**Kick-off: hollow rotary platform with right-angle gearbox**

Our dealers supply builders of small assembly and inspection machines. These builders need a motor-driven turntable with a clear hole through its middle for their own lines, and with the servo lying level. The same platform must also sell without the gearbox, with the servo upright. We plan 500 a year. It is a middle-priced product: cost matters, but small play wins the order.

- **Servo (the customer's):** 400 W, 1.27 N m rated, 3.8 N m peak, 3,000 rpm, 4,000 at most. 60 mm square flange, 50 mm pilot, four M4 on a 70 mm circle, plain shaft 14 x 30 mm. Both versions must take it.
- **Ratio:** 10:1 in the platform, a further 2:1 in the gearbox. Table speed 200 rpm at most.
- **Table loads:** 50 kg payload, 2,000 N thrust, 50 N m tilting, 45 N m rated torque. It must survive the servo's peak.
- **Play at the table, input held:** 2 arcmin at most at 20 °C. It must turn freely from 0 to 40 °C.
- **Machine side:** 130 mm square frame, four M8 bolts on a 110 mm square, two 5 mm dowels.
- **Load side:** six M5 and two 5 mm dowels on a 104 mm circle.
- **Room:** 45 mm above the mounting face and 120 mm below it; motor face within 145 mm of the table axis. Below the face the drive may use a strip 70 mm wide on the motor's side. Clear bore at least 55 mm.
- **Mass:** under 4.5 kg without servo.
- **Surroundings:** oil mist and fine chips. No regreasing.
- **Option:** our home switch and its flag, each held by two M2.5 screws.

We turn, mill, grind and cut gears in house. Suppliers cover castings, sheet work, mouldings, forgings, heat treatment, coatings, gears and standard parts.

## Design

**What the servo can do to the table**

The total ratio is 20:1, so the table turns at 150 rpm with the motor at 3,000 and at 200 rpm with it at 4,000. Rated torque at the table is 1.27 x 20 = 25 N m before losses, and I expect about 20 N m after gears and seals. The rated 45 N m is therefore an acceleration load. The worst case is 3.8 x 20 = 76 N m, and I size the gears and joints for that, with losses ignored.

**Keeping the middle empty and both motor positions open**

The drive has to sit beside the bore. A worm under the table would turn the corner in one stage, but its axis lies level, so an upright servo could not drive it. I choose a ring gear under the table with an upright pinion beside it, 64 mm from the table axis.

The right angle could be built into the platform's housing, which would save height, but the straight version would then need a second housing. Instead the gearbox is a separate block whose output shaft copies a servo shaft, 14 mm by 30 mm. It plugs into the platform's motor face, and without it the customer's servo goes there.

The drive blocks are 60 mm wide. Their inner face lies 64 - 30 = 34 mm from the table axis, 3 mm outside the 62 mm bore. The bore's wall is the housing and, above it, the bearing's fixed ring. It ends 2 mm below the table face, so hoses and cables hardly touch anything that turns.

**One row of rollers for thrust and tilting**

Two ball bearings would need height between them. One crossed roller row takes thrust both ways and tilting. A bought one would need a ring wall inside and outside it, and there are only 26 mm of radius between bore and table rim. So the table is the outer race, and a fixed inner ring is the other.

Forty 5 mm rollers alternate on an 82 mm circle, so twenty take each direction. Thrust puts 2,000/(20 x sin 45°) = 141 N on a roller, and tilting adds 50/(0.041 x 10 x sin 45°) = 172 N. With the mesh forces at peak the worst roller carries about 630 N on 3.6 mm of flank, or 175 N/mm. That gives √(175 x 113,000/(π x 2.5)) = 1,600 MPa, against the usual static limit of 4,000.

Rollers enter through a hole closed by a pinned plug. It is in the inner ring, because a hole in the table would cross the main seal's track.

**Ten to one inside a 130 mm frame**

The wheel's room is 120 mm across, which leaves 5 mm of wall at the housing's flats. A wheel of 110 teeth, module 1 and 18° helix is 117.5 mm over its tips, and the pinion then has 11 teeth. Module 1.25 would leave fewer than nine.

At peak the tooth force is 76/0.058 = 1,310 N. I estimate 1,200 MPa on the flanks, against 1,250 for the nitrided wheel, and 930 MPa at 45 N m; both need testing.

The wheel is a thin ring that would warp in a quench. It is hobbed in tempered 31CrMoV9 and then gas nitrided, which needs no flank grinding. The solid pinion is case-hardened 16MnCr5. Two spring pins back up the wheel's shrink fit and eight screws: 2 x 3.16 kN x 51 mm = 322 N m in shear.

**Holding an overhung pinion**

The pinion is pressed into a hub, because a hob could not run out against the hub's 23 mm collar. The hub runs in angular contact bearings 7004 and 7904, back to back, with pressure centres 26 mm apart and the front one 9 mm from the mesh. The front bearing takes 1,410 x 35/26 = 1,900 N at peak. A nut preloads the pair.

Fixed centres would leave the play to the sum of the tolerances. The bearing flange therefore slides on two dowels in slots, is set to 0.02 mm of backlash, and is locked by four M4 screws.

**The right-angle block**

Crossed helical gears touch only at a point, so I use spiral bevels. The pair has 16 and 32 teeth, module 1.25, and is bought as a lapped set. Shims set its mounting distances. The input side repeats the platform's nut, seal, clamp ring and 14 mm socket, so both motor faces are alike.

The clamp's M5 screw at 8 N m pulls 8/(0.2 x 0.005) = 8 kN. The ring's lever raises that to 8 x 30/16.5 = 14.5 kN, and the socket holds 2 x 0.12 x 14.5 x 7 = 24 N m, against 7.6.

**How 500 a year are made**

- **Housing, flanges, adapter and gearbox case:** milled from 6061-T6 and anodised. Many of their faces are seats that would need cutting on a casting too, and aluminium keeps the mass down.
- **Bearing rings:** turned in 100Cr6, hardened and ground. Each raceway has a relief groove at its root for the grinding wheel.
- **Hubs, clamp rings and output shaft:** turned in 42CrMo4. Only the output shaft is hardened.
- **Roller separators:** 20,000 a year, so they are moulded in acetal.
- **Bought:** ball bearings, rollers, bevel set, seals, shims, pins and screws.

**Keeping mist out and grease in**

One lip seal runs on the table's rim and one on the fixed collar. The hub seals run at π x 0.028 x 4,000/60 = 5.9 m/s on the input, so both are FKM. O-rings and a soft sealant close the joints to the gear rooms, which are packed with grease.

There is no wiring on the unit. The housing and the table's rim have M2.5 holes for the home switch and its flag.

**Order of assembly and service**

1. Load the rollers, pin the plug, shrink on the wheel at 80 °C, and screw this group into the housing from below.
2. Build the pinion group in its flange, slide it into mesh, set the backlash and lock it. Add the adapter.
3. Build the gearbox, plug it in with its screws snug, tighten the clamp, then the screws.

The clamp screws are reached through plugged side holes. A slot in the housing's nose lets the flange be levered off. The loading plug has a thread to draw it, so rollers can be changed.

**Check against the brief**

- **Servo fit and ratios:** met. Pilot 50 mm, four M4 on 70 mm. The sockets end 31 mm behind the motor face, for a 30 mm shaft; 110/11 and 32/16.
- **Speed:** met with the gearbox, 200 rpm with the motor at 4,000. Open without it: 4,000/10 = 400 rpm, so the customer's drive must be capped at 2,000.
- **Payload, thrust, tilting:** to be tested. The bearing has ample margin by calculation, but the housing floor is only 3 mm thick around its pedestal. The pedestal should therefore rest on the customer's plate, which is cut away on the drive's side, where the floor's bending must be worked out.
- **Torque:** 45 N m and the peak are to be tested. The flank margin at peak is only 4 %, before shock and uneven contact. These must be worked in, and the gears widened if needed.
- **Play:** by the sizes 0.02/58 rad is 1.2 arcmin, plus 0.03/20/10 rad or 0.5, so 1.7 at 20 °C. Another 0.005 mm of backlash from runout would use up the 2 allowed. To be confirmed by test.
- **Temperature:** to be tested. At 0 °C the aluminium housing takes about 0.012 mm of the 0.02, which leaves only 0.008 mm for the gears' runout, whose limit must be worked out. At 40 °C play grows to about 2.4 arcmin.
- **Machine and load patterns:** met. Four 9 mm holes on 110 mm, six M5 on 104 mm, two 5 mm dowel holes each.
- **Room:** met with the gearbox. 39.5 mm of 45 above, 109 of 120 below, motor face at 129 of 145, strip 60 of 70 wide, bore 62 for 55. Open without it: an upright servo has 120 - 44 = 76 mm, and most of 400 W are longer, so more depth must be agreed with the buyer.
- **Mass:** met by estimate, under 4 kg of the 4.5 allowed.
- **Mist, chips, grease for life:** to be tested.
- **Home switch:** met, two M2.5 holes each.
- **Cost:** not costed; machining times and suppliers' prices are needed.

Two more weak spots stay open. The wall around the main seal is 2 mm at the housing's flats, so its stretch under the seal must be worked out. The gears can be driven backwards, so a level table axis needs a servo with a brake; ask the buyer whether theirs has one.

design.py (build123d, millimetres) builds the pieces and their assembly, and ends with product, the parts list, where each made piece names the folder of its shop programs. Its other words: bodies: what moves as one, the first standing still; joins: how the copies of a body hold; joints: a tree, each at 0 in the pose drawn; flexible: thin and springy; couples: gears, screws, belts and cables; order: each copy with the way it comes from, and how far; show: about six seconds of the product at work; stands: false if it is held, hung or bolted down; mounted: what a wall, door or bench holds; carries: the load of its use; yearly: how many are made in a year; spec: the ratings, loads, sizes and flows of such a product; lead: screwed in along its way; tools: tool points with their payload; tolerances: datums, sizes and fits that matter, by piece. Part 1 of 2:

FILE: design.py
"""Hollow rotary platform, 130 frame, 10:1, with a 2:1 right-angle gearbox for a 400 W servo."""
import math

from build123d import *


# ---- Fits and holes
BREAK = 0.3  # broken edges and the mouths of holes
LEAD = 0.5  # lead-in of seats and spigots
EDGE = 0.8  # chamfer of the outer edges
PILOT_PLAY = 0.04  # off each spigot
PRESS = 0.03  # on the shanks of both pinions and on the seats of both wheels
SEAT_PRESS = 0.02  # off the seats of the hubs' bearings: M6 for the front outer ring, M7 for the rear one
POINT = 140  # drills' point angle
PITCH = {2.5: 0.45, 3: 0.5, 4: 0.7, 5: 0.8, 8: 1.25}
CLEAR = {3: 3.4, 4: 4.5, 5: 5.5}
COUNTERBORE = {3: 6, 4: 7.5, 5: 9}
SCREW_TAP = 8.5  # M4 thread in aluminium, for 7 of screw
DOWEL_D, DOWEL_L, DOWEL_IN = 4, 10, 5  # they guide the bearing flange
PIN_D, PIN_L, WHEEL_PIN_L = 3, 20, 12  # the loading plug's dowel and the wheel's slotted spring pins
PIN_WALL, PIN_TAPER, PIN_SLOT, PIN_SPARE = 0.6, 0.6, 0.36, 0.3  # ISO 8752, as fitted; the hole's spare depth
CORD, GLAND_DEEP, GLAND_WIDE = 1.5, 1.15, 2  # O-rings, squeezed by 23 %
FACE_RING, SPIGOT_RING, COVER_RING = 43.5, 42, 39  # their bores
FACE_GLAND, SPIGOT_GLAND = FACE_RING + 2 * GLAND_WIDE, SPIGOT_RING + 2 * GLAND_WIDE

# ---- Bought bearings and lip seals: bore, outside, width
B7004, B7904, B6002 = (20, 42, 12), (20, 37, 9), (15, 32, 9)
MAIN_SEAL, INNER_SEAL, HUB_SEAL, SHAFT_SEAL = (114, 126, 7), (70, 85, 7), (28, 38, 4), (15, 26, 7)
SEAL_CHANNEL = 0.4  # moulded into the main seal's outer face
# Shims are picked by thickness: for each hub's preload, the two bevel gears' mounting distances and the output shaft's end play
HUB_SHIM, PINION_SHIM, SHAFT_SHIM, COVER_SHIM = (20, 25, 1.5), (11, 17, 0.5), (15, 21, 0.5), (22, 32, 0.5)

# ---- Housing; heights from its mounting face
FRAME, FRAME_R, FLANGE_T = 130, 10, 14
BOSS_D, BOSS_TOP, SCALLOP_D = 140, 25, 18
BORE = 62
CENTRES = 64  # table axis to pinion axis
BLOCK, BLOCK_R, NOSE_FILLET = 60, 4, 6
HUMP_D, HUMP_TOP, HUMP_FILLET = 20, 20, 4  # roofs the pinion
MOUNT_PITCH, MOUNT_D = 110, 9
MOUNT_SPOTS = [(sx * MOUNT_PITCH / 2, sy * MOUNT_PITCH / 2) for sx, sy in ((1, 1), (-1, 1), (-1, -1), (1, -1))]
LOCATING_D, LOCATING_SPOTS = 5, [(45, 60), (-45, -60)]
SENSOR_SPOTS, SENSOR_TAP = [(76, 7.5), (76, -7.5)], 5  # M2.5, for the home switch kit
PRY_WIDE, PRY_DEEP, PRY_HIGH, PRY_R = 20, 3, 3, 2.5  # slot to lever the bearing flange off
ROOM_D, FLOOR = 120, 3  # the wheel's room
PEDESTAL_D, PEDESTAL_TOP, RING_SEAT, RING_PILOT = 88, 13.5, 12, 79
POCKET_D, POCKET_X, POCKET_TOP = 17, CENTRES + 1, 16.5  # the pinion's room, with travel to set the backlash
COLLAR_ROOM, COLLAR_ROOM_TOP = 26, 3.5  # the hub's collar stands in the floor, close under the teeth
SEAL_SEAT = BOSS_TOP - MAIN_SEAL[2]
RING_PCD, RING_SCREWS, RING_SINK, RING_TAP = 72, 6, 5, 6.2  # M4 from below

# ---- Table and inner ring, the two rings of the crossed roller bearing
TABLE_D, TABLE_TOP, COLLAR_TOP = MAIN_SEAL[0], 39.5, 37.5
TABLE_PCD, TABLE_HOLES, TABLE_FIRST, TABLE_TAP, TABLE_DOWEL, TABLE_DOWEL_DEEP = 104, 6, 30, 8, 5, 6
FLAG_Y, FLAG_Z, FLAG_TAP = 8, TABLE_TOP - 7, 4  # M2.5 in the rim, for the home flag
INNER_SEAL_SEAT = 30
RING_SHOULDER = INNER_SEAL_SEAT - 0.5
RACE_D, RACE_Z, RACE_GAP = 82, 22, 1
RACE_PLAY = 0.02  # rollers picked by size take this up and preload the bearing; drawn at their nominal size
ROLLERS, ROLLER_D, ROLLER_L = 40, 5, 4.9
VEE = (ROLLER_D + RACE_PLAY) / math.sqrt(2)  # from the rollers' circle to the corner of a raceway
RELIEF_WIDE, RELIEF_DEEP = 1, 0.4  # at the root of each raceway, for the grinding wheel
TABLE_BORE, RING_D = RACE_D + RACE_GAP, RACE_D - RACE_GAP
# Rollers and webs fill the race to within 1.3 in all; the saddles flare, so that each roller bears at its middle
SEPARATOR_SIDE, SEPARATOR_CORNER, SEPARATOR_T, SEPARATOR_WEB, SEPARATOR_HOLE, SADDLE_D, SADDLE_FLARE = 4.7, 0.4, 2.2, 1.4, 1.2, 5.1, 4
# The plug is pinned in its ring, and the raceway is ground across both. The pin stands out of the ring, to be drawn again and to
# clock the ring in the housing with the plug away from the teeth's force; an M3 screw then draws the plug
PLUG_D, PLUG_PLAY, PLUG_PIN_R, PLUG_PIN_IN, PLUG_TAP, PLUG_ANGLE = 8, 0.01, 34.2, 15.5, 3, 210
CLOCK_D, CLOCK_DEEP = 3.2, PIN_L - PLUG_PIN_IN + 0.5  # the pin's hole in the housing
SPIGOT_BORE, SPIGOT_FOOT, TABLE_RELIEF = 90, 10.5, 14.5  # under the table
FOOT_CHAMFER = 1.2  # keeps the table's rim off the pinion's tips

# ---- Helical stage
# The wheel is of 31CrMoV9, gas nitrided 0.3 deep to 750 HV, which needs no stock: flanks good for 1250 MPa
# Nominal stress at 24, 45 and 76 N m: flanks 680, 930 and 1200 MPa, roots 90, 170 and 290. Crowning of 0.005 is not drawn
MODULE, HELIX, PRESSURE, BACKLASH = 1, 18, 20, 0.012  # the backlash comes off each gear and leaves 0.02 in the mesh at 20 C
WHEEL_TEETH, WHEEL_SHIFT, PINION_TEETH, PINION_SHIFT = 110, -0.1, 11, 0.5
WHEEL_FOOT, WHEEL_TOP, WHEEL_BORE = 3.5, 15.5, 94
WHEEL_PCD, WHEEL_SCREWS, WHEEL_FIRST, WHEEL_SINK, WHEEL_TAP = 102, 8, 22.5, 4, 5  # M3
PINION_L = 13
# The pinion's pressed seat holds 40 N m, against 7.6 at the servo's peak; its straight knurl locks it at any angle
SHANK_D, SHANK_SEAT, KNURL_D, SHANK_L = 10, 11, 9, 15
RELIEF_R, RELIEF_D = 1, 9.7  # the round relief between shank and teeth

# ---- Input groups of platform and gearbox, alike up to the front bearing; heights from the motor face
# Motor face for a 60 mm servo flange: pilot 50 H7, four M4 on a 70 circle, shaft 14 x 30
MOTOR_PILOT, MOTOR_PILOT_DEEP, MOTOR_PCD, MOTOR_TAP, MOTOR_SHAFT, MOTOR_SHAFT_L = 50, 4.5, 70, 10, 14, 30
CLAMP_ROOM = 42
CLAMP_D, CLAMP_BORE, CLAMP_FOOT, CLAMP_TOP, CLAMP_RELIEF = 36, 17, 4.5, 15.5, 15
HUB_SLIT, CLAMP_SLIT = 1, 2
CLAMP_SCREW, CLAMP_SCREW_L = 5, 12
CLAMP_X, CLAMP_Z, CLAMP_SEAT = -13.5, (CLAMP_FOOT + CLAMP_TOP) / 2, 4
# The keeper screw seats on the ring; its tip stands free in the hub's wall and holds a loosened ring behind its plug, slit on slit
KEEPER, KEEPER_L, KEEPER_HOLE = 3, 8, 3.2
KEEPER_SEAT = MOTOR_SHAFT / 2 + BREAK + KEEPER_L
ACCESS_PLUG, ACCESS_PLUG_L, ACCESS_TAP = 8, 6, 8.5
JOINT_SPOTS = [(sx * 25, sy * 17) for sx, sy in ((1, 1), (-1, 1), (-1, -1), (1, -1))]  # M4 that hold adapter and input flange
ADAPTER_T, ADAPTER_SINK = 16, 7
FLANGE_L, FLANGE_SINK = 28, 5
FLANGE_TOP = ADAPTER_T + FLANGE_L
FLANGE_SPIGOT = 2
FLANGE_SCREWS, FLANGE_DOWELS = [(17, 25), (-25, 10), (-25, -10), (17, -25)], [(10, 25.5), (10, -25.5)]
# The flange slides on its dowels: into mesh, then 0.25 either way in its screws' holes to set the backlash.
# The screws then hold it by friction, and the dowels back them up against the teeth's side force.
SLIDE_IN, SLIDE_SPARE, GUIDE_PLAY = 2.1, 0.3, 0.05
GUIDE_WIDE, GUIDE_L, GUIDE_DEEP = DOWEL_D + GUIDE_PLAY, DOWEL_D + SLIDE_IN + 2 * SLIDE_SPARE, DOWEL_L - DOWEL_IN + 0.5
GUIDE_SPOTS = [(x - SLIDE_IN / 2, y) for x, y in FLANGE_DOWELS]
INPUT_L, INPUT_SINK, INPUT_SPIGOT = 32, 9, 42
# Each hub runs in two 25 degree angular contact bearings, back to back on a land. The nut clamps their inner rings on the shim,
# for 150 N of preload, and carries the seal's lip. The pinion's pair has its pressure centres 26 apart, the front one 9 from the
# mesh: 26,000 h or more for each bearing at the servo's rated torque and speed
NUT_Z, NUT_T, NUT_PITCH, NUT_PCD, NUT_HOLES, NUT_HOLE, NUT_HOLE_DEEP = ADAPTER_T, 5, 1, 24, 4, 2, 2.5  # M20 x 1, for a pin spanner
NUT_D, NUT_NOSE = HUB_SEAL[0], HUB_SHIM[1]
HUB_SEAL_Z, HUB_SEAL_SEAT, REAR_Z = ADAPTER_T, ADAPTER_T + HUB_SEAL[2], NUT_Z + NUT_T
LAND_D, LAND_Z = 33, REAR_Z + B7904[2]
FRONT_Z = LAND_Z + HUB_SHIM[2]
REAR_SEAT, FRONT_SEAT, INPUT_FRONT_SEAT = (size[1] - SEAT_PRESS for size in (B7904, B7004, B7904))
COLLAR_Z, INPUT_COLLAR_Z = FRONT_Z + B7004[2], FRONT_Z + B7904[2]
HUB_D, HUB_COLLAR, HUB_TOP, INPUT_HUB_TOP = B7904[0], 23, 47, 42
THREAD_END, RUN_OUT_D, RUN_OUT_WIDE = REAR_Z - 0.5, 18.6, 1.5
SOCKET_FLOOR = MOTOR_SHAFT_L + 1

# ---- Right-angle gearbox; heights from its bottom, which is the floor
CASE_H, CASE_FRONT, CASE_COVE, CASE_PILOT = 65, 33, 3, 3
INPUT_Z = BLOCK / 2
SIDE_PITCH, SIDE_TAP = 34, 7
SIDE_SPOTS = [(sx * SIDE_PITCH / 2, INPUT_Z + sz * SIDE_PITCH / 2) for sx, sz in ((1, 1), (-1, 1), (-1, -1), (1, -1))]  # M5
CASE_SINK, CASE_ROOM, CASE_WINDOW, CASE_LIP = 22, 42, 30, 24
INPUT_FACE = CASE_FRONT + INPUT_L
SPIGOT_FLOOR = INPUT_FACE - INPUT_COLLAR_Z - 0.5
LOWER_Z, UPPER_Z = 8, 50  # the two 6002
COVER_TOP, UPPER_TOP, CASE_TOP = LOWER_Z + B6002[2], UPPER_Z + B6002[2], CASE_H + CASE_PILOT
CASE_MOUTH, BORE_CLIP_Z, BORE_CLIP_T, BORE_CLIP_GROOVE, BORE_CLIP_SLOT = 47, 3.8, 1.75, 49.5, 1.85  # DIN 472 for a 47 bore
COVER_D, COVER_RIM_D = CASE_ROOM - PILOT_PLAY, CASE_MOUTH - 0.4  # a sliding fit; the rim lies between shoulder and circlip
COVER_FOOT, COVER_RIM, COVER_FLOOR, COVER_GLAND_Z = BORE_CLIP_Z + BORE_CLIP_T, 7.05, LOWER_Z - COVER_SHIM[2], 10
CASE_SHOULDER = COVER_RIM + 0.15  # leaves the circlip room to enter; the cover's shim holds the rim down on it
SHAFT_BODY, WHEEL_SEAT = 19, 16
SHAFT_JOURNAL = B6002[0] + 0.01  # tight in both 6002, whose inner rings turn under the load
KEY_B, KEY_L, KEY_SHAFT, KEY_HUB = 5, 10, 3, 2.3  # DIN 6885 A
# Spiral bevel pair, bought as a lapped set: the wheel with bore and keyway, the pinion cut on its shank; heights from the cones' apex
BEVEL_MODULE, BEVEL_FACE, BEVEL_SHIFT, BEVEL_SPIRAL, BEVEL_BACKLASH = 1.25, 6.5, 0.35, 35, 0.03  # the backlash of the pair
BEVEL_PINION_TEETH, BEVEL_WHEEL_TEETH = 16, 32
MESHING_LEAD = -90  # the pinion's left-hand spiral turns as it goes into mesh
CONE = BEVEL_MODULE * math.hypot(BEVEL_PINION_TEETH, BEVEL_WHEEL_TEETH) / 2
BEVEL_FRONT, BEVEL_BACK, BEVEL_HUB_D, BEVEL_HUB_TOP = 9, 14, 26, UPPER_Z - SHAFT_SHIM[2] - INPUT_Z
BEVEL_COLLAR, BEVEL_SHOULDER = 16, INPUT_FACE - INPUT_HUB_TOP - PINION_SHIM[2]
BEVEL_SHANK_SEAT, BEVEL_SHANK_L, BEVEL_SHANK_R = 8, 11, 0.4  # from the shoulder; seat and straight knurl as on the helical pinion
HUB_STEP, INPUT_HUB_STEP = HUB_TOP - SHANK_SEAT - LEAD, INPUT_HUB_TOP + PINION_SHIM[2] - BEVEL_SHANK_SEAT - LEAD  # where the shanks' seats end
SEAT_FOOT, SEAT_TOP = INPUT_Z + BEVEL_FRONT, UPPER_Z - SHAFT_SHIM[2] - BREAK
JOURNAL_TOP, STUB_FOOT = CASE_TOP - 1, CASE_TOP + 0.5  # between them the lead-in for the seal
KEY_Z = SEAT_FOOT + 0.1 + KEY_L / 2
MOUNT_Z = CASE_H + FLANGE_TOP

UPRIGHT = (Align.CENTER, Align.CENTER, Align.MIN)


def on_circle(diameter, count, first=0.0):
    turns = [math.radians(first + 360 * k / count) for k in range(count)]
    return [(diameter / 2 * math.cos(t), diameter / 2 * math.sin(t)) for t in turns]


MOTOR_SPOTS = on_circle(MOTOR_PCD, 4, 45)
RING_SPOTS = on_circle(RING_PCD, RING_SCREWS)
TABLE_SPOTS, TABLE_DOWEL_SPOTS = on_circle(TABLE_PCD, TABLE_HOLES, TABLE_FIRST), on_circle(TABLE_PCD, 2)
WHEEL_SPOTS, WHEEL_PIN_SPOTS = on_circle(WHEEL_PCD, WHEEL_SCREWS, WHEEL_FIRST), on_circle(WHEEL_PCD, 2, 90)
NOSE_SCREWS, NOSE_DOWELS = ([(CENTRES + x, y) for x, y in spots] for spots in (FLANGE_SCREWS, FLANGE_DOWELS))
NUT_SPOTS, CLOCK_SPOTS = on_circle(NUT_PCD, NUT_HOLES), on_circle(2 * PLUG_PIN_R, 1, PLUG_ANGLE)
FLAG_X = math.sqrt((TABLE_D / 2) ** 2 - FLAG_Y**2)


# ---- Sketches and features that several pieces share
def half_section(corners):
    """Half of a round piece, from corners (diameter, height) or (diameter, height, chamfer)."""
    with BuildSketch(Plane.XZ) as section:
        with BuildLine():
            Polyline(*[(d / 2, z) for d, z in chamfered(corners)], close=True)
        make_face()
    return section.sketch


def chamfered(corners):
    points = []
    for k, (d, z, *cut) in enumerate(corners):
        for near in (corners[k - 1], corners[(k + 1) % len(corners)]) if cut else ():
            share = cut[0] / math.hypot((near[0] - d) / 2, near[1] - z)
            points.append((d + (near[0] - d) * share, z + (near[1] - z) * share))
        points += [] if cut else [(d, z)]
    return points


def hole(*steps, blind=False, lead=BREAK, up=False):
    """A stepped hole, steps (diameter, depth) from a face at z = 0; it runs down, or up from an underside."""
    corners, above = [(0, 0), (steps[0][0] + 2 * lead, 0)], lead
    for d, depth in steps:
        corners += [(d, above), (d, depth)]
        above = depth
    corners.append((0, above + blind * d / 2 / math.tan(math.radians(POINT / 2))))
    with BuildPart() as cut:
        revolve(half_section([(d, z if up else -z) for d, z in dict.fromkeys(corners)]), Axis.Z)
    return cut.part


def core(size):
    return round((size - PITCH[size]) * 20) / 20


def drill_depth(size, deep):
    return deep + 2 * PITCH[size]


def tapped(size, deep, up=False):
    return hole((size, deep), (core(size), drill_depth(size, deep)), blind=True, lead=0.2, up=up)


def reamed(d, deep, up=False):
    return hole((d, deep + 0.3), (d - 0.2, deep + 0.9), blind=True, up=up)


def pin_hole(deep, up=False):
    return hole((PIN_D, deep + PIN_SPARE), blind=True, up=up)


def counterbored(size, sink, through):
    return hole((COUNTERBORE[size], sink), (CLEAR[size], through), lead=0.2, up=True)


def at(z, spots):
    return [(x, y, z) for x, y in spots]


def edges_at(part, z):
    return part.edges().filter_by_position(Axis.Z, z - 0.01, z + 0.01)


# ---- Housing
def flange_plan():
    with BuildSketch() as plan:
        RectangleRounded(FRAME, FRAME, FRAME_R)
        with Locations((CENTRES, 0)):
            RectangleRounded(BLOCK, BLOCK, BLOCK_R)
        fillet([v for v in plan.vertices() if abs(v.X - FRAME / 2) < 0.01 and abs(abs(v.Y) - BLOCK / 2) < 0.01], NOSE_FILLET)
    return plan.sketch


def boss_plan(hump=False):
    with BuildSketch() as plan:
        Circle(BOSS_D / 2)
        Rectangle(FRAME, FRAME, mode=Mode.INTERSECT)
        with Locations(*MOUNT_SPOTS):
            Circle(SCALLOP_D / 2, mode=Mode.SUBTRACT)  # room for the bolts' heads
        if hump:
            with Locations((POCKET_X, 0)):
                Circle(HUMP_D / 2)
            fillet([v for v in plan.vertices() if abs(v.X - FRAME / 2) < 0.01 and abs(v.Y) < HUMP_D], HUMP_FILLET)
    return plan.sketch


def pry_plan():
    with BuildSketch() as plan:
        with Locations((CENTRES + BLOCK / 2, 0)):
            RectangleRounded(2 * PRY_DEEP, PRY_WIDE, PRY_R)
    return plan.sketch


def make_housing():
    with BuildPart() as housing:
        extrude(flange_plan(), FLANGE_T)
        chamfer(edges_at(housing, FLANGE_T), EDGE)
        chamfer(edges_at(housing, 0), BREAK)
        extrude(Pos(0, 0, BOSS_TOP) * boss_plan(), FLANGE_T - EDGE - BOSS_TOP)
        chamfer(edges_at(housing, BOSS_TOP), EDGE)
        extrude(Pos(0, 0, HUMP_TOP) * boss_plan(hump=True), FLANGE_T - HUMP_TOP)
        room = [(0, 0), (BORE + 2 * LEAD, 0), (BORE, LEAD), (BORE, RING_SEAT, BREAK), (RING_PILOT, RING_SEAT), (RING_PILOT, PEDESTAL_TOP, BREAK),
                (PEDESTAL_D, PEDESTAL_TOP), (PEDESTAL_D, FLOOR), (ROOM_D, FLOOR), (ROOM_D, SEAL_SEAT), (MAIN_SEAL[1], SEAL_SEAT),
                (MAIN_SEAL[1], BOSS_TOP - LEAD), (MAIN_SEAL[1] + 2 * LEAD, BOSS_TOP), (0, BOSS_TOP)]
        revolve(half_section(room), Axis.Z, mode=Mode.SUBTRACT)
        with Locations((POCKET_X, 0, 0)):
            add(hole((COLLAR_ROOM, COLLAR_ROOM_TOP), (POCKET_D, POCKET_TOP), up=True), mode=Mode.SUBTRACT)
        with Locations(*at(RING_SEAT, CLOCK_SPOTS)):
            add(hole((CLOCK_D, CLOCK_DEEP), blind=True), mode=Mode.SUBTRACT)
        extrude(pry_plan(), PRY_HIGH, mode=Mode.SUBTRACT)
        with Locations(*at(FLANGE_T, MOUNT_SPOTS)):
            add(hole((MOUNT_D, FLANGE_T), lead=LEAD), mode=Mode.SUBTRACT)
        with Locations(*at(0, LOCATING_SPOTS)):
            add(hole((LOCATING_D, FLANGE_T), up=True), mode=Mode.SUBTRACT)
        with Locations(*at(FLANGE_T, SENSOR_SPOTS)):
            add(tapped(2.5, SENSOR_TAP), mode=Mode.SUBTRACT)
        with Locations(*at(0, RING_SPOTS)):
            add(counterbored(4, RING_SINK, RING_SEAT), mode=Mode.SUBTRACT)
        with Locations(*at(0, NOSE_SCREWS)):
            add(tapped(4, SCREW_TAP, up=True), mode=Mode.SUBTRACT)
        with Locations(*at(0, NOSE_DOWELS)):
            add(reamed(DOWEL_D, DOWEL_IN, up=True), mode=Mode.SUBTRACT)
    return housing.part


# ---- Crossed roller bearing
def raceway(side):
    """The corners of a V raceway, upward: side 1 in the outer ring, -1 in the inner."""
    land, flank, root = (RACE_D + side * 2 * r for r in (RACE_GAP / 2, VEE - RELIEF_WIDE / 2, VEE + RELIEF_DEEP))
    half = [(land, VEE - RACE_GAP / 2), (flank, RELIEF_WIDE / 2), (root, RELIEF_WIDE / 2)]
    return [(d, RACE_Z - h) for d, h in half] + [(d, RACE_Z + h) for d, h in half[::-1]]


def make_table():
    spigot = WHEEL_BORE + PRESS
    with BuildPart() as table:
        revolve(half_section([(SPIGOT_BORE, SPIGOT_FOOT, BREAK), (spigot, SPIGOT_FOOT, LEAD), (spigot, WHEEL_TOP), (TABLE_D, WHEEL_TOP, FOOT_CHAMFER),
                              (TABLE_D, TABLE_TOP, EDGE), (INNER_SEAL[1], TABLE_TOP, LEAD), (INNER_SEAL[1], INNER_SEAL_SEAT), (TABLE_BORE, INNER_SEAL_SEAT),
                              *raceway(1)[::-1], (TABLE_BORE, TABLE_RELIEF, LEAD), (SPIGOT_BORE, TABLE_RELIEF)]), Axis.Z)
        with Locations(*at(TABLE_TOP, TABLE_SPOTS)):
            add(tapped(5, TABLE_TAP), mode=Mode.SUBTRACT)
        with Locations(*at(TABLE_TOP, TABLE_DOWEL_SPOTS)):
            add(reamed(TABLE_DOWEL, TABLE_DOWEL_DEEP), mode=Mode.SUBTRACT)
        with Locations(*at(WHEEL_TOP, WHEEL_SPOTS)):
            add(tapped(3, WHEEL_TAP, up=True), mode=Mode.SUBTRACT)
        with Locations(*at(WHEEL_TOP, WHEEL_PIN_SPOTS)):
            add(pin_hole(WHEEL_PIN_L / 2, up=True), mode=Mode.SUBTRACT)
        with Locations(*[Location((TABLE_D / 2, y, FLAG_Z), (0, 90, 0)) for y in (FLAG_Y, -FLAG_Y)]):
            add(tapped(2.5, FLAG_TAP + TABLE_D / 2 - FLAG_X), mode=Mode.SUBTRACT)
    return table.part


def inner_ring_section():
    spigot, step = RING_PILOT - PILOT_PLAY, PEDESTAL_TOP + 0.5
    return half_section([(BORE, RING_SEAT, BREAK), (spigot, RING_SEAT, BREAK), (spigot, step), (RING_D, step), *raceway(-1), (RING_D, RING_SHOULDER, LEAD),
                         (INNER_SEAL[0], RING_SHOULDER), (INNER_SEAL[0], COLLAR_TOP, LEAD), (BORE, COLLAR_TOP, LEAD)])


def make_inner_ring():
    """With the loading hole toward -y."""
    with BuildPart() as ring:
        revolve(inner_ring_section(), Axis.Z)
        with BuildSketch(Plane.XZ):
            with Locations((0, RACE_Z)):
                Circle(PLUG_D / 2)
        extrude(amount=RING_D, mode=Mode.SUBTRACT)
        with Locations(*at(RING_SEAT, RING_SPOTS)):
            add(tapped(4, RING_TAP, up=True), mode=Mode.SUBTRACT)
        with Locations((0, -PLUG_PIN_R, RING_SEAT)):
            add(reamed(PIN_D, PLUG_PIN_IN, up=True), mode=Mode.SUBTRACT)
    return ring.part


def make_loading_plug():
    """A round piece of the inner ring, about that ring's axis."""
    with BuildPart() as plug:
        with BuildSketch(Plane.XZ):
            with Locations((0, RACE_Z)):
                Circle((PLUG_D - PLUG_PLAY) / 2)
        extrude(amount=RING_D)
        revolve(inner_ring_section(), Axis.Z, mode=Mode.INTERSECT)
        with Locations((0, -PLUG_PIN_R, RACE_Z)):
            Cylinder(PIN_D / 2, 2 * PLUG_D, mode=Mode.SUBTRACT)
        with Locations(Location((0, 0, RACE_Z), (-90, 0, 0))):
            add(tapped(3, BORE / 2 + PLUG_TAP), mode=Mode.SUBTRACT)
    return plug.part


def make_separator():
    saddle, mouth = SEPARATOR_WEB / 2 + SADDLE_D / 2, SADDLE_D + 2 * SEPARATOR_SIDE * math.tan(math.radians(SADDLE_FLARE))
    with BuildPart() as waist:
        revolve(half_section([(0, -SEPARATOR_SIDE), (mouth, -SEPARATOR_SIDE), (SADDLE_D, 0), (mouth, SEPARATOR_SIDE), (0, SEPARATOR_SIDE)]), Axis.Z)
    with BuildPart() as separator:
        with BuildSketch():
            RectangleRounded(SEPARATOR_SIDE, SEPARATOR_SIDE, SEPARATOR_CORNER)  # fills the square channel of the two raceways
        extrude(amount=SEPARATOR_T / 2, both=True)
        with Locations(Location((0, 0, saddle), (0, 90, 0)), Location((0, 0, -saddle), (90, 0, 0))):
            add(waist.part, mode=Mode.SUBTRACT)
        Cylinder(SEPARATOR_HOLE / 2, SEPARATOR_T, mode=Mode.SUBTRACT)  # holds grease
    return separator.part


# ---- Helical stage
def involute(angle):
    return math.tan(angle) - angle


def pitch_diameter(teeth):
    return teeth * MODULE / math.cos(math.radians(HELIX))


def tip_diameter(teeth, shift):
    return pitch_diameter(teeth) + 2 * MODULE * (1 + shift)


def twist(teeth, length):
    return math.degrees(2 * length * math.tan(math.radians(HELIX)) / pitch_diameter(teeth))


def tooth_plan(teeth, shift, first):
    """The transverse section of a helical gear, with a tooth at the angle first."""
    pitch, tip = pitch_diameter(teeth) / 2, tip_diameter(teeth, shift) / 2
    pressure = math.atan(math.tan(math.radians(PRESSURE)) / math.cos(math.radians(HELIX)))
    base, root = pitch * math.cos(pressure), tip - 2.25 * MODULE
    half = (math.pi / 2 + 2 * shift * math.tan(math.radians(PRESSURE))) / teeth - BACKLASH / 2 / pitch + involute(pressure)
    form = max(base, root + 0.3 * MODULE)
    flank = [(r, half - involute(math.acos(base / r))) for r in (form + (tip - form) * k / 4 for k in range(5))]
    spot = lambda r, turn: (r * math.cos(turn), r * math.sin(turn))
    with BuildSketch() as plan:
        with BuildLine():
            for k in range(teeth):
                middle, step = math.radians(first) + 2 * math.pi * k / teeth, 2 * math.pi / teeth
                rising, falling = ([spot(r, middle + way * t) for r, t in flank] for way in (-1, 1))
                Spline(*rising)
                ThreePointArc(rising[-1], spot(tip, middle), falling[-1])
                Spline(*falling[::-1])
                ThreePointArc(falling[0], spot(root, middle + step / 2), spot(form, middle + step - flank[0][1]))
        make_face()
    return plan.face()


def make_wheel():
    wide = WHEEL_TOP - WHEEL_FOOT
    turn = -twist(WHEEL_TEETH, wide)  # left hand; a gap faces the pinion at half height
    plan = Pos(0, 0, WHEEL_FOOT) * tooth_plan(WHEEL_TEETH, WHEEL_SHIFT, 180 / WHEEL_TEETH - turn / 2)
    with BuildPart() as wheel:
        add(Solid.extrude_linear_with_rotation(plan, (0, 0, WHEEL_FOOT), (0, 0, wide), turn))
        with Locations((0, 0, WHEEL_TOP)):
            add(hole((WHEEL_BORE, wide), lead=LEAD), mode=Mode.SUBTRACT)
        with Locations(*at(WHEEL_FOOT, WHEEL_SPOTS)):
            add(counterbored(3, WHEEL_SINK, wide), mode=Mode.SUBTRACT)
        with Locations(*at(WHEEL_TOP, WHEEL_PIN_SPOTS)):
            add(pin_hole(WHEEL_PIN_L / 2), mode=Mode.SUBTRACT)
    return wheel.part


def make_pinion():
    """The teeth stand on z = 0, where they stop on the hub."""
    seat, knurl, blank = SHANK_D + PRESS, KNURL_D + PRESS, tip_diameter(PINION_TEETH, PINION_SHIFT) + 2 * BREAK
    middle, length = FLANGE_TOP + (WHEEL_FOOT + WHEEL_TOP) / 2 - HUB_TOP + RELIEF_R, PINION_L + RELIEF_R
    plan = Pos(0, 0, -RELIEF_R) * tooth_plan(PINION_TEETH, PINION_SHIFT, 180 - twist(PINION_TEETH, middle))  # a tooth faces the wheel at half height
    with BuildSketch(Plane.XZ) as relief:
        with Locations((RELIEF_D / 2 + blank / 2, -RELIEF_R)):
            SlotOverall(blank, 2 * RELIEF_R)
    with BuildPart() as pinion:
        add(Solid.extrude_linear_with_rotation(plan, (0, 0, -RELIEF_R), (0, 0, length), twist(PINION_TEETH, length)))  # right hand
        revolve(half_section([(0, -SHANK_L), (knurl, -SHANK_L, LEAD), (knurl, -SHANK_SEAT), (seat, -SHANK_SEAT, BREAK), (seat, -RELIEF_R), (0, -RELIEF_R)]), Axis.Z)
        revolve(relief.sketch, Axis.Z, mode=Mode.SUBTRACT)
    return pinion.part


# ---- Input groups
def hub_corners(collar, top):
    """What both hubs have alike: the socket for the motor's shaft, the clamp's neck, the nut's thread, the journal and its collar."""
    neck, journal = CLAMP_BORE - PILOT_PLAY, THREAD_END + RUN_OUT_WIDE
    return [(MOTOR_SHAFT, SOCKET_FLOOR), (MOTOR_SHAFT, CLAMP_FOOT, LEAD), (neck, CLAMP_FOOT, BREAK), (neck, CLAMP_TOP), (HUB_D, CLAMP_TOP, LEAD), (HUB_D, THREAD_END),
            (RUN_OUT_D, THREAD_END), (RUN_OUT_D, journal), (HUB_D, journal), (HUB_D, collar), (HUB_COLLAR, collar), (HUB_COLLAR, top, BREAK)]


def socket_cuts():
    """The slit, and the hole for the keeper screw's tip."""
    with BuildPart() as cuts:
        Box(HUB_COLLAR, HUB_SLIT, CLAMP_TOP, align=UPRIGHT)
        with Locations(Location((0, 0, CLAMP_Z), (-90, 0, 0))):
            Cylinder(KEEPER_HOLE / 2, CLAMP_BORE, align=UPRIGHT)
    return cuts.part


def shank_bore(top, step, lead):
    """The corners of the seat for a pinion's shank, and of the bore that its knurl cuts into."""
    return [(SHANK_D, top, lead), (SHANK_D, step), (KNURL_D, step - LEAD), (KNURL_D, SOCKET_FLOOR)]


def make_hub():
    with BuildPart() as hub:
        revolve(half_section([*hub_corners(COLLAR_Z, HUB_TOP), *shank_bore(HUB_TOP, HUB_STEP, EDGE)]), Axis.Z)
        add(socket_cuts(), mode=Mode.SUBTRACT)
    return hub.part


def make_input_hub():
    with BuildPart() as hub:
        revolve(half_section([*hub_corners(INPUT_COLLAR_Z, INPUT_HUB_TOP), *shank_bore(INPUT_HUB_TOP, INPUT_HUB_STEP, LEAD)]), Axis.Z)
        add(socket_cuts(), mode=Mode.SUBTRACT)
    return hub.part


def make_hub_nut():
    """Its nose bears on the inner ring alone."""
    with BuildPart() as nut:
        revolve(half_section([(HUB_D, NUT_Z), (NUT_D, NUT_Z, LEAD), (NUT_D, REAR_Z - LEAD), (NUT_NOSE, REAR_Z), (HUB_D, REAR_Z)]), Axis.Z)
        with Locations(*at(NUT_Z, NUT_SPOTS)):
            add(hole((NUT_HOLE, NUT_HOLE_DEEP), blind=True, lead=0, up=True), mode=Mode.SUBTRACT)
    return nut.part


def make_clamp_ring():
    with BuildPart() as ring:
        revolve(half_section([(CLAMP_BORE, CLAMP_FOOT, BREAK), (CLAMP_D, CLAMP_FOOT, LEAD), (CLAMP_D, CLAMP_TOP, LEAD), (CLAMP_BORE, CLAMP_TOP, 0.2)]), Axis.Z)
        with Locations((CLAMP_RELIEF, 0, 0)):
            Box(CLAMP_D, CLAMP_SLIT, CLAMP_TOP, align=(Align.MAX, Align.CENTER, Align.MIN), mode=Mode.SUBTRACT)  # through on one side, a hinge on the other
        with Locations(Location((CLAMP_X, -CLAMP_D / 2, CLAMP_Z), (90, 0, 0))):
            add(hole((COUNTERBORE[CLAMP_SCREW], CLAMP_D / 2 - CLAMP_SEAT), (CLEAR[CLAMP_SCREW], CLAMP_D / 2), (CLAMP_SCREW, CLAMP_D)), mode=Mode.SUBTRACT)
        with Locations(Location((0, CLAMP_D / 2, CLAMP_Z), (-90, 0, 0))):
            add(hole((COUNTERBORE[KEEPER], CLAMP_D / 2 - KEEPER_SEAT), (KEEPER, CLAMP_D / 2), lead=0), mode=Mode.SUBTRACT)
    return ring.part


def block_plan():
    with BuildSketch() as plan:
        RectangleRounded(BLOCK, BLOCK, BLOCK_R)
    return plan.sketch


def input_plan():
    with BuildSketch() as plan:
        Rectangle(BLOCK, BLOCK)
        chamfer(plan.vertices(), EDGE)
    return plan.sketch


def bearing_bores(mouth, front, top, lead):
    """The corners of the seats for the hub's seal, its rear bearing and the front one."""
    return [(0, mouth), (HUB_SEAL[1] + 2 * LEAD, mouth), (HUB_SEAL[1], mouth + LEAD), (HUB_SEAL[1], HUB_SEAL_SEAT), (REAR_SEAT, HUB_SEAL_SEAT, BREAK), (REAR_SEAT, LAND_Z),
            (LAND_D, LAND_Z), (LAND_D, FRONT_Z), (front, FRONT_Z), (front, top - lead), (front + 2 * lead, top), (0, top)]


def access_hole():
    return hole((ACCESS_PLUG, ACCESS_TAP), (core(ACCESS_PLUG), BLOCK / 2 - CLAMP_D / 4), lead=0.2)


def motor_face(sink, through):
    """What adapter and input flange have alike: pilot, the clamp's room, the screws' holes and the plugged way for the key."""
    with BuildPart() as cuts:
        add(hole((MOTOR_PILOT, MOTOR_PILOT_DEEP), (CLAMP_ROOM, ADAPTER_T), lead=BREAK, up=True))
        with Locations(*at(0, MOTOR_SPOTS)):
            add(tapped(4, MOTOR_TAP, up=True))
        with Locations(*at(0, JOINT_SPOTS)):
            add(hole((COUNTERBORE[4], sink), (CLEAR[4], through), lead=0, up=True))
        with Locations(Location((CLAMP_X, -BLOCK / 2, CLAMP_Z), (90, 0, 0))):
            add(access_hole())
    return cuts.part


def make_adapter():
    with BuildPart() as adapter:
        extrude(block_plan(), ADAPTER_T)
        chamfer(edges_at(adapter, 0) + edges_at(adapter, ADAPTER_T), BREAK)
        add(motor_face(ADAPTER_SINK, ADAPTER_T), mode=Mode.SUBTRACT)
        chamfer([e for e in edges_at(adapter, ADAPTER_T).filter_by(GeomType.CIRCLE) if abs(e.radius - CLAMP_ROOM / 2) < 0.01], BREAK)
    return adapter.part


def make_bearing_flange():
    foot, floor = ADAPTER_T - FLANGE_SPIGOT, FLANGE_TOP - GLAND_DEEP
    with BuildPart() as flange:
        extrude(Pos(0, 0, ADAPTER_T) * block_plan(), FLANGE_L)
        chamfer(edges_at(flange, ADAPTER_T) + edges_at(flange, FLANGE_TOP), BREAK)
        revolve(half_section([(0, foot), (CLAMP_ROOM - PILOT_PLAY, foot, BREAK), (CLAMP_ROOM - PILOT_PLAY, ADAPTER_T), (0, ADAPTER_T)]), Axis.Z)
        revolve(half_section(bearing_bores(foot, FRONT_SEAT, FLANGE_TOP, BREAK)), Axis.Z, mode=Mode.SUBTRACT)
        revolve(half_section([(FACE_RING, FLANGE_TOP), (FACE_RING, floor), (FACE_GLAND, floor), (FACE_GLAND, FLANGE_TOP)]), Axis.Z, mode=Mode.SUBTRACT)
        with Locations(*at(ADAPTER_T, FLANGE_SCREWS)):
            add(hole((COUNTERBORE[4], FLANGE_SINK), (CLEAR[4], FLANGE_L), lead=0, up=True), mode=Mode.SUBTRACT)
        with BuildSketch(Plane.XY.offset(FLANGE_TOP)):
            with Locations(*GUIDE_SPOTS):
                SlotOverall(GUIDE_L, GUIDE_WIDE)
        extrude(amount=-GUIDE_DEEP, mode=Mode.SUBTRACT)
        with Locations(*at(ADAPTER_T, JOINT_SPOTS)):
            add(tapped(4, SCREW_TAP, up=True), mode=Mode.SUBTRACT)
    return flange.part


def make_input_flange():
    with BuildPart() as flange:
        extrude(input_plan(), INPUT_L)
        chamfer(edges_at(flange, 0), LEAD)
        revolve(half_section([(0, INPUT_L), (INPUT_SPIGOT - PILOT_PLAY, INPUT_L), (INPUT_SPIGOT - PILOT_PLAY, INPUT_COLLAR_Z, LEAD), (0, INPUT_COLLAR_Z)]), Axis.Z)
        add(motor_face(INPUT_SINK, INPUT_L), mode=Mode.SUBTRACT)
        revolve(half_section(bearing_bores(HUB_SEAL_Z, INPUT_FRONT_SEAT, INPUT_COLLAR_Z, LEAD)), Axis.Z, mode=Mode.SUBTRACT)
        with Locations(Location((0, BLOCK / 2, CLAMP_Z), (-90, 0, 0))):
            add(access_hole(), mode=Mode.SUBTRACT)  # the way to the keeper screw, on the far side
    return flange.part


# ---- Right-angle gearbox
def case_plan():
    with BuildSketch() as plan:
        with Locations((-BLOCK / 2, 0)):
            Rectangle(BLOCK / 2 + CASE_FRONT, BLOCK, align=(Align.MIN, Align.CENTER))
        fillet(plan.vertices().group_by(Axis.X)[0], BLOCK_R)
    return plan.sketch


def make_gearbox_case():
    seal_seat, groove = CASE_TOP - SHAFT_SEAL[2], BORE_CLIP_Z + BORE_CLIP_SLOT
    with BuildPart() as case:
        extrude(case_plan(), CASE_H)
        with BuildSketch(Plane.XZ):
            with Locations((CASE_FRONT, BLOCK)):
                SlotOverall(4 * CASE_COVE, 2 * CASE_COVE, rotation=90, align=(Align.MIN, Align.CENTER))  # a cove from the top face down to the input flange
        extrude(amount=BLOCK, both=True, mode=Mode.SUBTRACT)
        revolve(half_section([(0, CASE_H), (MOTOR_PILOT - PILOT_PLAY, CASE_H), (MOTOR_PILOT - PILOT_PLAY, CASE_TOP, LEAD), (0, CASE_TOP)]), Axis.Z)
        room = [(0, 0), (CASE_MOUTH + 2 * LEAD, 0), (CASE_MOUTH, LEAD), (CASE_MOUTH, BORE_CLIP_Z), (BORE_CLIP_GROOVE, BORE_CLIP_Z), (BORE_CLIP_GROOVE, groove),
                (CASE_MOUTH, groove), (CASE_MOUTH, CASE_SHOULDER), (CASE_ROOM, CASE_SHOULDER, EDGE),
                (CASE_ROOM, UPPER_Z), (B6002[1], UPPER_Z, LEAD), (B6002[1], UPPER_TOP), (CASE_LIP, UPPER_TOP), (CASE_LIP, seal_seat), (SHAFT_SEAL[1], seal_seat),
                (SHAFT_SEAL[1], CASE_TOP - LEAD), (SHAFT_SEAL[1] + 2 * LEAD, CASE_TOP), (0, CASE_TOP)]
        revolve(half_section(room), Axis.Z, mode=Mode.SUBTRACT)
        with Locations(Location((CASE_FRONT, 0, INPUT_Z), (0, 90, 0))):
            add(hole((SPIGOT_GLAND, GLAND_DEEP), (INPUT_SPIGOT, CASE_FRONT - SPIGOT_FLOOR), (CASE_WINDOW, CASE_FRONT - CASE_WINDOW / 4), lead=0), mode=Mode.SUBTRACT)
            with Locations(*at(0, JOINT_SPOTS)):
                add(tapped(4, SCREW_TAP), mode=Mode.SUBTRACT)
        with Locations(*at(0, MOTOR_SPOTS)):
            add(counterbored(4, CASE_SINK, CASE_H), mode=Mode.SUBTRACT)
        with Locations(*[Location((x, side * BLOCK / 2, z), (-side * 90, 0, 0)) for side in (-1, 1) for x, z in SIDE_SPOTS]):
            add(tapped(5, SIDE_TAP), mode=Mode.SUBTRACT)
    return case.part


def make_case_cover():
    root = CASE_ROOM - 2 * GLAND_DEEP
    low, high = COVER_GLAND_Z - GLAND_WIDE / 2, COVER_GLAND_Z + GLAND_WIDE / 2
    with BuildPart() as cover:
        revolve(half_section([(0, COVER_FOOT), (COVER_RIM_D, COVER_FOOT, 0.2), (COVER_RIM_D, COVER_RIM), (COVER_D, COVER_RIM), (COVER_D, low), (root, low), (root, high),
                              (COVER_D, high), (COVER_D, COVER_TOP, LEAD), (B6002[1], COVER_TOP, LEAD), (B6002[1], COVER_FLOOR), (0, COVER_FLOOR)]), Axis.Z)
    return cover.part


def make_output_shaft():
    journal, seat, stub, top = SHAFT_JOURNAL, WHEEL_SEAT + PRESS, MOTOR_SHAFT - PILOT_PLAY / 2, CASE_H + MOTOR_SHAFT_L
    with BuildPart() as shaft:
        revolve(half_section([(0, LOWER_Z), (journal, LOWER_Z, LEAD), (journal, COVER_TOP), (SHAFT_BODY, COVER_TOP, BREAK), (SHAFT_BODY, SEAT_FOOT), (seat, SEAT_FOOT),
                              (seat, SEAT_TOP, 0.2), (journal, SEAT_TOP), (journal, JOURNAL_TOP), (stub, STUB_FOOT), (stub, top, LEAD), (0, top)]), Axis.Z)
        with BuildSketch(Plane.YZ.offset(WHEEL_SEAT / 2 - KEY_SHAFT)):
            with Locations((0, KEY_Z)):
                SlotOverall(KEY_L, KEY_B, rotation=90)
        extrude(amount=SHAFT_BODY, mode=Mode.SUBTRACT)
    return shaft.part


# ---- Bought parts
def cone_angle(teeth):
    return math.asin(BEVEL_MODULE * teeth / 2 / CONE)


def cone_point(teeth, along, high):
    """Diameter and height of the point so far along the pitch cone, and so high above it."""
    angle = cone_angle(teeth)
    return 2 * (along * math.sin(angle) + high * math.cos(angle)), along * math.cos(angle) - high * math.sin(angle)


def tooth_gap(teeth, shift, hand):
    """A gap that lies toward +x at the middle of the face: spherical involutes along a spiral of constant angle; hand is 1 for a right hand."""
    angle, slope = cone_angle(teeth), math.tan(math.radians(BEVEL_SPIRAL))
    pressure = math.atan(math.tan(math.radians(PRESSURE)) / math.cos(math.radians(BEVEL_SPIRAL)))
    base = math.asin(math.sin(angle) * math.cos(pressure))
    root, top = (angle + math.atan(BEVEL_MODULE * (shift + high) / CONE) for high in (-1.25, 1.2))
    unrolled = lambda cone: math.acos(math.cos(cone) / math.cos(base)) / math.sin(base) - math.acos(math.tan(base) / math.tan(cone)) if cone > base else 0
    half = (math.pi / 2 - 2 * shift * math.tan(pressure) + BEVEL_BACKLASH / 2 / BEVEL_MODULE) / teeth - unrolled(angle)
    spiral = lambda along: hand * slope * math.log(along / (CONE - BEVEL_FACE / 2)) / math.sin(angle)
    way = lambda cone, turn: Vector(math.sin(cone) * math.cos(turn), math.sin(cone) * math.sin(turn), math.cos(cone))

    def point(along, cone, side):
        far = along
        for _ in range(6):
            ray = way(cone, spiral(far) + side * (half + unrolled(cone)))
            far = along / ray.dot(way(angle, spiral(along)))
        return ray * far

    sections = []
    for along in (CONE + 1 - (BEVEL_FACE + 3) * k / 6 for k in range(7)):
        right, left = ([point(along, root + (top - root) * k / 8, side) for k in range(9)] for side in (1, -1))
        sections.append(Wire([Edge.make_spline(right), Edge.make_line(right[-1], left[-1]), Edge.make_spline(left[::-1]), Edge.make_line(left[0], right[0])]))
    return Solid.make_loft(sections)


def tip_cone(teeth, shift):
    """Toe and heel of the teeth's tips."""
    return [cone_point(teeth, along, BEVEL_MODULE * (1 + shift) * along / CONE) for along in (CONE - BEVEL_FACE, CONE)]


def bevel_wheel_corners():
    """Its front, from the bore outward, and its back as far as the hub."""
    toe, heel = tip_cone(BEVEL_WHEEL_TEETH, -BEVEL_SHIFT)
    run = 2 / math.tan(cone_angle(BEVEL_WHEEL_TEETH))
    return [(toe[0] - run * (BEVEL_FRONT - toe[1]), BEVEL_FRONT), toe, heel, (heel[0] - run * (BEVEL_BACK - heel[1]), BEVEL_BACK)]


def make_bevel_wheel():
    with BuildPart() as wheel:
        revolve(half_section([(WHEEL_SEAT, BEVEL_FRONT, LEAD), *bevel_wheel_corners(), (BEVEL_HUB_D, BEVEL_BACK), (BEVEL_HUB_D, BEVEL_HUB_TOP, LEAD),
                              (WHEEL_SEAT, BEVEL_HUB_TOP)]), Axis.Z)
        with PolarLocations(0, BEVEL_WHEEL_TEETH):
            add(tooth_gap(BEVEL_WHEEL_TEETH, -BEVEL_SHIFT, 1), mode=Mode.SUBTRACT)
        Box(WHEEL_SEAT / 2 + KEY_HUB, KEY_B, BEVEL_HUB_TOP, align=(Align.MIN, Align.CENTER, Align.MIN), mode=Mode.SUBTRACT)
    return wheel.part


def bevel_pinion_corners():
    toe, heel = tip_cone(BEVEL_PINION_TEETH, BEVEL_SHIFT)
    return [toe, heel, (BEVEL_COLLAR, heel[1] + (heel[0] - BEVEL_COLLAR) / 2 * math.tan(cone_angle(BEVEL_PINION_TEETH)))]


def make_bevel_pinion():
    corners = bevel_pinion_corners()
    seat, knurl, step, end = SHANK_D + PRESS, KNURL_D + PRESS, BEVEL_SHOULDER + BEVEL_SHANK_SEAT, BEVEL_SHOULDER + BEVEL_SHANK_L
    with BuildPart() as pinion:
        revolve(half_section([(0, corners[0][1]), *corners, (BEVEL_COLLAR, BEVEL_SHOULDER), (seat, BEVEL_SHOULDER), (seat, step, BREAK), (knurl, step),
                              (knurl, end, BREAK), (0, end)]), Axis.Z)
        fillet(edges_at(pinion, BEVEL_SHOULDER).sort_by(SortBy.RADIUS)[0], BEVEL_SHANK_R)
        with PolarLocations(0, BEVEL_PINION_TEETH, 180 / BEVEL_PINION_TEETH):
            add(tooth_gap(BEVEL_PINION_TEETH, BEVEL_SHIFT, -1), mode=Mode.SUBTRACT)
    return pinion.part


def make_cap_screw(d, length):
    """ISO 4762."""
    head, key = {3: (5.5, 2.5), 4: (7, 3), 5: (8.5, 4)}[d]
    with BuildPart() as screw:
        revolve(half_section([(0, -length), (d, -length, 0.12 * d), (d, 0), (head, 0), (head, d, 0.1 * d), (0, d)]), Axis.Z)
        with BuildSketch(Plane.XY.offset(d)):
            RegularPolygon(key / 2, 6, major_radius=False)
        extrude(amount=-0.55 * d, mode=Mode.SUBTRACT)
    return screw.part


def make_access_plug():
    """ISO 4026."""
    with BuildPart() as plug:
        revolve(half_section([(0, -ACCESS_PLUG_L), (ACCESS_PLUG, -ACCESS_PLUG_L, 0.6), (ACCESS_PLUG, 0, BREAK), (0, 0)]), Axis.Z)
        with BuildSketch():
            RegularPolygon(ACCESS_PLUG / 4, 6, major_radius=False)
        extrude(amount=-ACCESS_PLUG_L / 2, mode=Mode.SUBTRACT)
    return plug.part


def make_dowel(d, length):
    """ISO 2338."""
    with BuildPart() as dowel:
        Cylinder(d / 2, length, align=UPRIGHT)
        chamfer(dowel.edges().filter_by(GeomType.CIRCLE), d / 10)
    return dowel.part


def make_spring_pin(length):
    """ISO 8752, as it sits in its hole; the slot looks along +x, the line of its load."""
    bore, end = PIN_D - 2 * PIN_WALL, PIN_D - PIN_WALL
    with BuildPart() as pin:
        revolve(half_section([(bore, 0), (end, 0), (PIN_D, PIN_TAPER), (PIN_D, length - PIN_TAPER), (end, length), (bore, length)]), Axis.Z)
        Box(PIN_D, PIN_SLOT, length, align=(Align.MIN, Align.CENTER, Align.MIN), mode=Mode.SUBTRACT)
    return pin.part


def make_roller():
    with BuildPart() as roller:
        Cylinder(ROLLER_D / 2, ROLLER_L)
        chamfer(roller.edges().filter_by(GeomType.CIRCLE), BREAK)
    return roller.part


def make_key(wide, length):
    with BuildPart() as key:
        with BuildSketch():
            SlotOverall(length, wide)
        extrude(amount=wide)
        chamfer(edges_at(key, 0) + edges_at(key, wide), 0.06 * wide)
    return key.part


def make_shim(bore, outer, thick):
    with BuildPart() as shim:
        with BuildSketch():
            Circle(outer / 2 - 0.05)
            Circle(bore / 2 + 0.03, mode=Mode.SUBTRACT)
        extrude(amount=thick)
    return shim.part


def make_o_ring(bore):
    with BuildPart() as ring:
        Torus((bore + CORD) / 2, CORD / 2)
    return ring.part


def make_lip_seal(d, outer, w, channel=0):
    """Type A, as it sits on its shaft; the air side lies on z = 0."""
    r, h = d / 2, (outer - d) / 2
    ring = [(0.93, 0), (1, 0.1), (1, 0.9), (0.93, 1), (0.76, 1), (0.72, 0.95), (0.72, 0.28)]
    lip = [(0.3, 0.28), (0.25, 0.42), (0.3, 0.56), (0.3, 0.76), (0.36, 0.8), (0.36, 0.88), (0.3, 0.95), (0.23, 0.95), (0, 0.72), (0.08, 0.28), (0.08, 0)]
    with BuildPart() as seal:
        with BuildSketch(Plane.XZ):
            with BuildLine():
                Polyline(*[(r + a * h, b * w) for a, b in ring], *[(r + a * w, b * w) for a, b in lip], close=True)
            make_face()
            with Locations((r + 0.34 * w, 0.66 * w)):
                Circle(0.07 * w)  # the garter spring
            if channel:
                with Locations((r + h / 2, 0)):
                    Rectangle(h / 3, 2 * channel, mode=Mode.SUBTRACT)
        revolve(axis=Axis.Z)
    return seal.part

def make_bearing_ring(size, outer):
    bore, outside, wide = size
    circle, ball = (bore + outside) / 2, (outside - bore) / 4
    inside, rim = (circle + 0.6 * ball, outside) if outer else (bore, circle - 0.6 * ball)
    with BuildPart() as ring:
        with BuildSketch(Plane.XZ) as section:
            with Locations(((inside + rim) / 4, wide / 2)):
                Rectangle((rim - inside) / 2, wide)
            chamfer(section.vertices(), BREAK)
            with Locations((circle / 2, wide / 2)):
                Circle(0.51 * ball, mode=Mode.SUBTRACT)
        revolve(axis=Axis.Z)
    return ring.part


def make_bearing_balls(size):
    bore, outside, wide = size
    circle, ball = (bore + outside) / 2, (outside - bore) / 4
    with BuildPart() as balls:
        with BuildSketch(Plane.XZ):
            with Locations((circle / 2, wide / 2 + 0.2 * ball)):
                Rectangle(0.35 * ball, 0.8 * ball)  # the cage
        revolve(axis=Axis.Z)
        with Locations((0, 0, wide / 2)):
            with PolarLocations(circle / 2, int(1.7 * circle / ball)):
                Sphere(ball / 2)
    return balls.part


def make_bore_circlip():
    """DIN 472, sprung into its groove."""
    outer, lug, back, eye, gap = BORE_CLIP_GROOVE / 2, 6.4, 4.4, 2.5, 7.3
    reach, across = outer - lug + eye, gap / 2 + eye
    turn = math.asin(across / reach)
    with BuildPart() as clip:
        with BuildSketch():
            Circle(outer + back)
            with Locations((0, -0.2 * back)):
                Circle(outer - 0.8 * back, mode=Mode.SUBTRACT)
            with Locations(Rot(0, 0, math.degrees(turn))):
                with Locations((-gap / 4, -outer)):
                    Rectangle(2 * eye + gap / 2, 2 * lug)
            mirror(about=Plane.YZ)
            Circle(outer, mode=Mode.INTERSECT)
            Rectangle(gap, 2 * outer, align=(Align.CENTER, Align.MAX), mode=Mode.SUBTRACT)
            with Locations(*[(side * across, -reach * math.cos(turn)) for side in (-1, 1)]):
                Circle(eye / 2, mode=Mode.SUBTRACT)
        extrude(amount=BORE_CLIP_T)
    return clip.part


# ---- Places
PLATFORM = Location((0, 0, MOUNT_Z))
RACE = PLATFORM * Rot(0, 0, PLUG_ANGLE)  # +x runs through the loading hole
RING = RACE * Rot(0, 0, 90)
GEARBOX = Location((CENTRES, 0, 0))
APEX = Location((CENTRES, 0, INPUT_Z))
UPPER_GROUP = Location((CENTRES, 0, CASE_H))
LOWER_GROUP = Location((CENTRES + INPUT_FACE, 0, INPUT_Z), (0, -90, 0))
GROUPS = (UPPER_GROUP, LOWER_GROUP)
OVER = Rot(180, 0, 0)
ROLLER_STEP = 360 / ROLLERS
ROLLER_TURNS = [ROLLER_STEP * k for k in range(ROLLERS)]  # from the loading hole
SEPARATOR_TURNS = [turn + ROLLER_STEP / 2 for turn in ROLLER_TURNS]
SEPARATOR_R = RACE_D / 2 * math.cos(math.radians(ROLLER_STEP / 2))
LEAN = (45, -45)

if __name__ == "__main__":
    roller, separator, nut, clamp_ring = make_roller(), make_separator(), make_hub_nut(), make_clamp_ring()
    dowel, wheel_pin, plug = make_dowel(DOWEL_D, DOWEL_L), make_spring_pin(WHEEL_PIN_L), make_access_plug()
    hub_seal, hub_shim = make_lip_seal(*HUB_SEAL), make_shim(*HUB_SHIM)
    m3x12, m4x12, m4x16, m4x30, m4x50 = (make_cap_screw(*size) for size in ((3, 12), (4, 12), (4, 16), (4, 30), (4, 50)))
    clamp_screw, keeper = make_cap_screw(CLAMP_SCREW, CLAMP_SCREW_L), make_cap_screw(KEEPER, KEEPER_L)
    large, small, upright = ((make_bearing_ring(size, True), make_bearing_ring(size, False), make_bearing_balls(size)) for size in (B7004, B7904, B6002))
    small_places = [UPPER_GROUP * Pos(0, 0, REAR_Z), LOWER_GROUP * Pos(0, 0, REAR_Z), LOWER_GROUP * Pos(0, 0, FRONT_Z)]
    assembly = Compound(children=[
        PLATFORM * make_housing(),  # Housing-1
        PLATFORM * make_table(),  # Table-1
        RING * make_inner_ring(),  # Inner ring-1
        RING * make_loading_plug(),  # Loading plug-1
        RACE * Pos(PLUG_PIN_R, 0, RING_SEAT + PLUG_PIN_IN - PIN_L) * make_dowel(PIN_D, PIN_L),  # Pin-1
        *[RACE * Rot(0, 0, turn) * Pos(RACE_D / 2, 0, RACE_Z) * Rot(0, LEAN[k % 2], 0) * roller for k, turn in enumerate(ROLLER_TURNS)],  # Roller
        *[RACE * Rot(0, 0, turn) * Pos(SEPARATOR_R, 0, RACE_Z) * Rot(0, LEAN[k % 2], 0) * Rot(-90, 0, 0) * separator for k, turn in enumerate(SEPARATOR_TURNS)],  # Separator
        PLATFORM * make_wheel(),  # Wheel-1
        *[PLATFORM * Pos(x, y, WHEEL_FOOT + WHEEL_SINK) * OVER * m3x12 for x, y in WHEEL_SPOTS],  # Wheel screw
        *[PLATFORM * Pos(x, y, WHEEL_TOP - WHEEL_PIN_L / 2) * wheel_pin for x, y in WHEEL_PIN_SPOTS],  # Wheel pin
        *[PLATFORM * Pos(x, y, DOWEL_IN - DOWEL_L) * dowel for x, y in NOSE_DOWELS],  # Flange dowel
        *[PLATFORM * Pos(x, y, RING_SINK) * OVER * m4x12 for x, y in RING_SPOTS],  # Ring screw
        PLATFORM * Pos(0, 0, BOSS_TOP) * OVER * make_lip_seal(*MAIN_SEAL, SEAL_CHANNEL),  # Main seal-1
        PLATFORM * Pos(0, 0, INNER_SEAL_SEAT + INNER_SEAL[2]) * OVER * make_lip_seal(*INNER_SEAL),  # Inner seal-1
        UPPER_GROUP * Pos(0, 0, HUB_TOP) * make_pinion(),  # Pinion-1
        UPPER_GROUP * make_bearing_flange(),  # Bearing flange-1
        UPPER_GROUP * make_adapter(),  # Adapter-1
        UPPER_GROUP * Pos(0, 0, FLANGE_TOP - GLAND_DEEP / 2) * make_o_ring(FACE_RING),  # Face O-ring-1
        *[UPPER_GROUP * Pos(x, y, ADAPTER_T + FLANGE_SINK) * OVER * m4x30 for x, y in FLANGE_SCREWS],  # Flange screw
        *[UPPER_GROUP * Pos(x, y, ADAPTER_SINK) * OVER * m4x16 for x, y in JOINT_SPOTS],  # Adapter screw
        UPPER_GROUP * make_hub(),  # Hub-1
        LOWER_GROUP * make_input_hub(),  # Input hub-1
        UPPER_GROUP * Pos(0, 0, FRONT_Z) * large[0],  # 7004 outer ring-1
        UPPER_GROUP * Pos(0, 0, FRONT_Z) * large[1],  # 7004 inner ring-1
        UPPER_GROUP * Pos(0, 0, FRONT_Z) * large[2],  # 7004 balls-1
        *[place * small[0] for place in small_places],  # 7904 outer ring
        *[place * small[1] for place in small_places],  # 7904 inner ring
        *[place * small[2] for place in small_places],  # 7904 balls
        *[group * Pos(0, 0, LAND_Z) * hub_shim for group in GROUPS],  # Hub shim
        *[group * nut for group in GROUPS],  # Hub nut
        *[group * Pos(0, 0, HUB_SEAL_Z) * hub_seal for group in GROUPS],  # Hub seal
        *[group * clamp_ring for group in GROUPS],  # Clamp ring
        *[group * Pos(CLAMP_X, -CLAMP_SEAT, CLAMP_Z) * Rot(90, 0, 0) * clamp_screw for group in GROUPS],  # Clamp screw
        *[group * Pos(CLAMP_X, -BLOCK / 2, CLAMP_Z) * Rot(90, 0, 0) * plug for group in GROUPS],  # Access plug
        LOWER_GROUP * Pos(0, BLOCK / 2, CLAMP_Z) * Rot(-90, 0, 0) * plug,  # Access plug-3
        *[group * Pos(0, KEEPER_SEAT, CLAMP_Z) * Rot(-90, 0, 0) * keeper for group in GROUPS],  # Keeper screw
        GEARBOX * make_gearbox_case(),  # Gearbox case-1
        GEARBOX * make_output_shaft(),  # Output shaft-1
        APEX * make_bevel_wheel(),  # Bevel wheel-1
        GEARBOX * Pos(WHEEL_SEAT / 2 - KEY_SHAFT, 0, KEY_Z) * Rot(0, 90, 0) * make_key(KEY_B, KEY_L),  # Key-1
        GEARBOX * Pos(0, 0, UPPER_Z - SHAFT_SHIM[2]) * make_shim(*SHAFT_SHIM),  # Shaft shim-1
        *[GEARBOX * Pos(0, 0, z) * upright[0] for z in (UPPER_Z, LOWER_Z)],  # 6002 outer ring
        *[GEARBOX * Pos(0, 0, z) * upright[1] for z in (UPPER_Z, LOWER_Z)],  # 6002 inner ring
        *[GEARBOX * Pos(0, 0, z) * upright[2] for z in (UPPER_Z, LOWER_Z)],  # 6002 balls
        GEARBOX * Pos(0, 0, CASE_TOP) * OVER * make_lip_seal(*SHAFT_SEAL),  # Shaft seal-1
        GEARBOX * make_case_cover(),  # Case cover-1
        GEARBOX * Pos(0, 0, COVER_GLAND_Z) * make_o_ring(COVER_RING + 0.35),  # Cover O-ring-1
        GEARBOX * Pos(0, 0, COVER_FLOOR) * make_shim(*COVER_SHIM),  # Cover shim-1
        GEARBOX * Pos(0, 0, BORE_CLIP_Z) * make_bore_circlip(),  # Cover circlip-1
        *[GEARBOX * Pos(x, y, CASE_SINK) * OVER * m4x50 for x, y in MOTOR_SPOTS],  # Case screw
        LOWER_GROUP * make_input_flange(),  # Input flange-1
        LOWER_GROUP * Pos(0, 0, INPUT_FACE) * OVER * make_bevel_pinion(),  # Bevel pinion-1
        LOWER_GROUP * Pos(0, 0, INPUT_HUB_TOP) * make_shim(*PINION_SHIM),  # Pinion shim-1
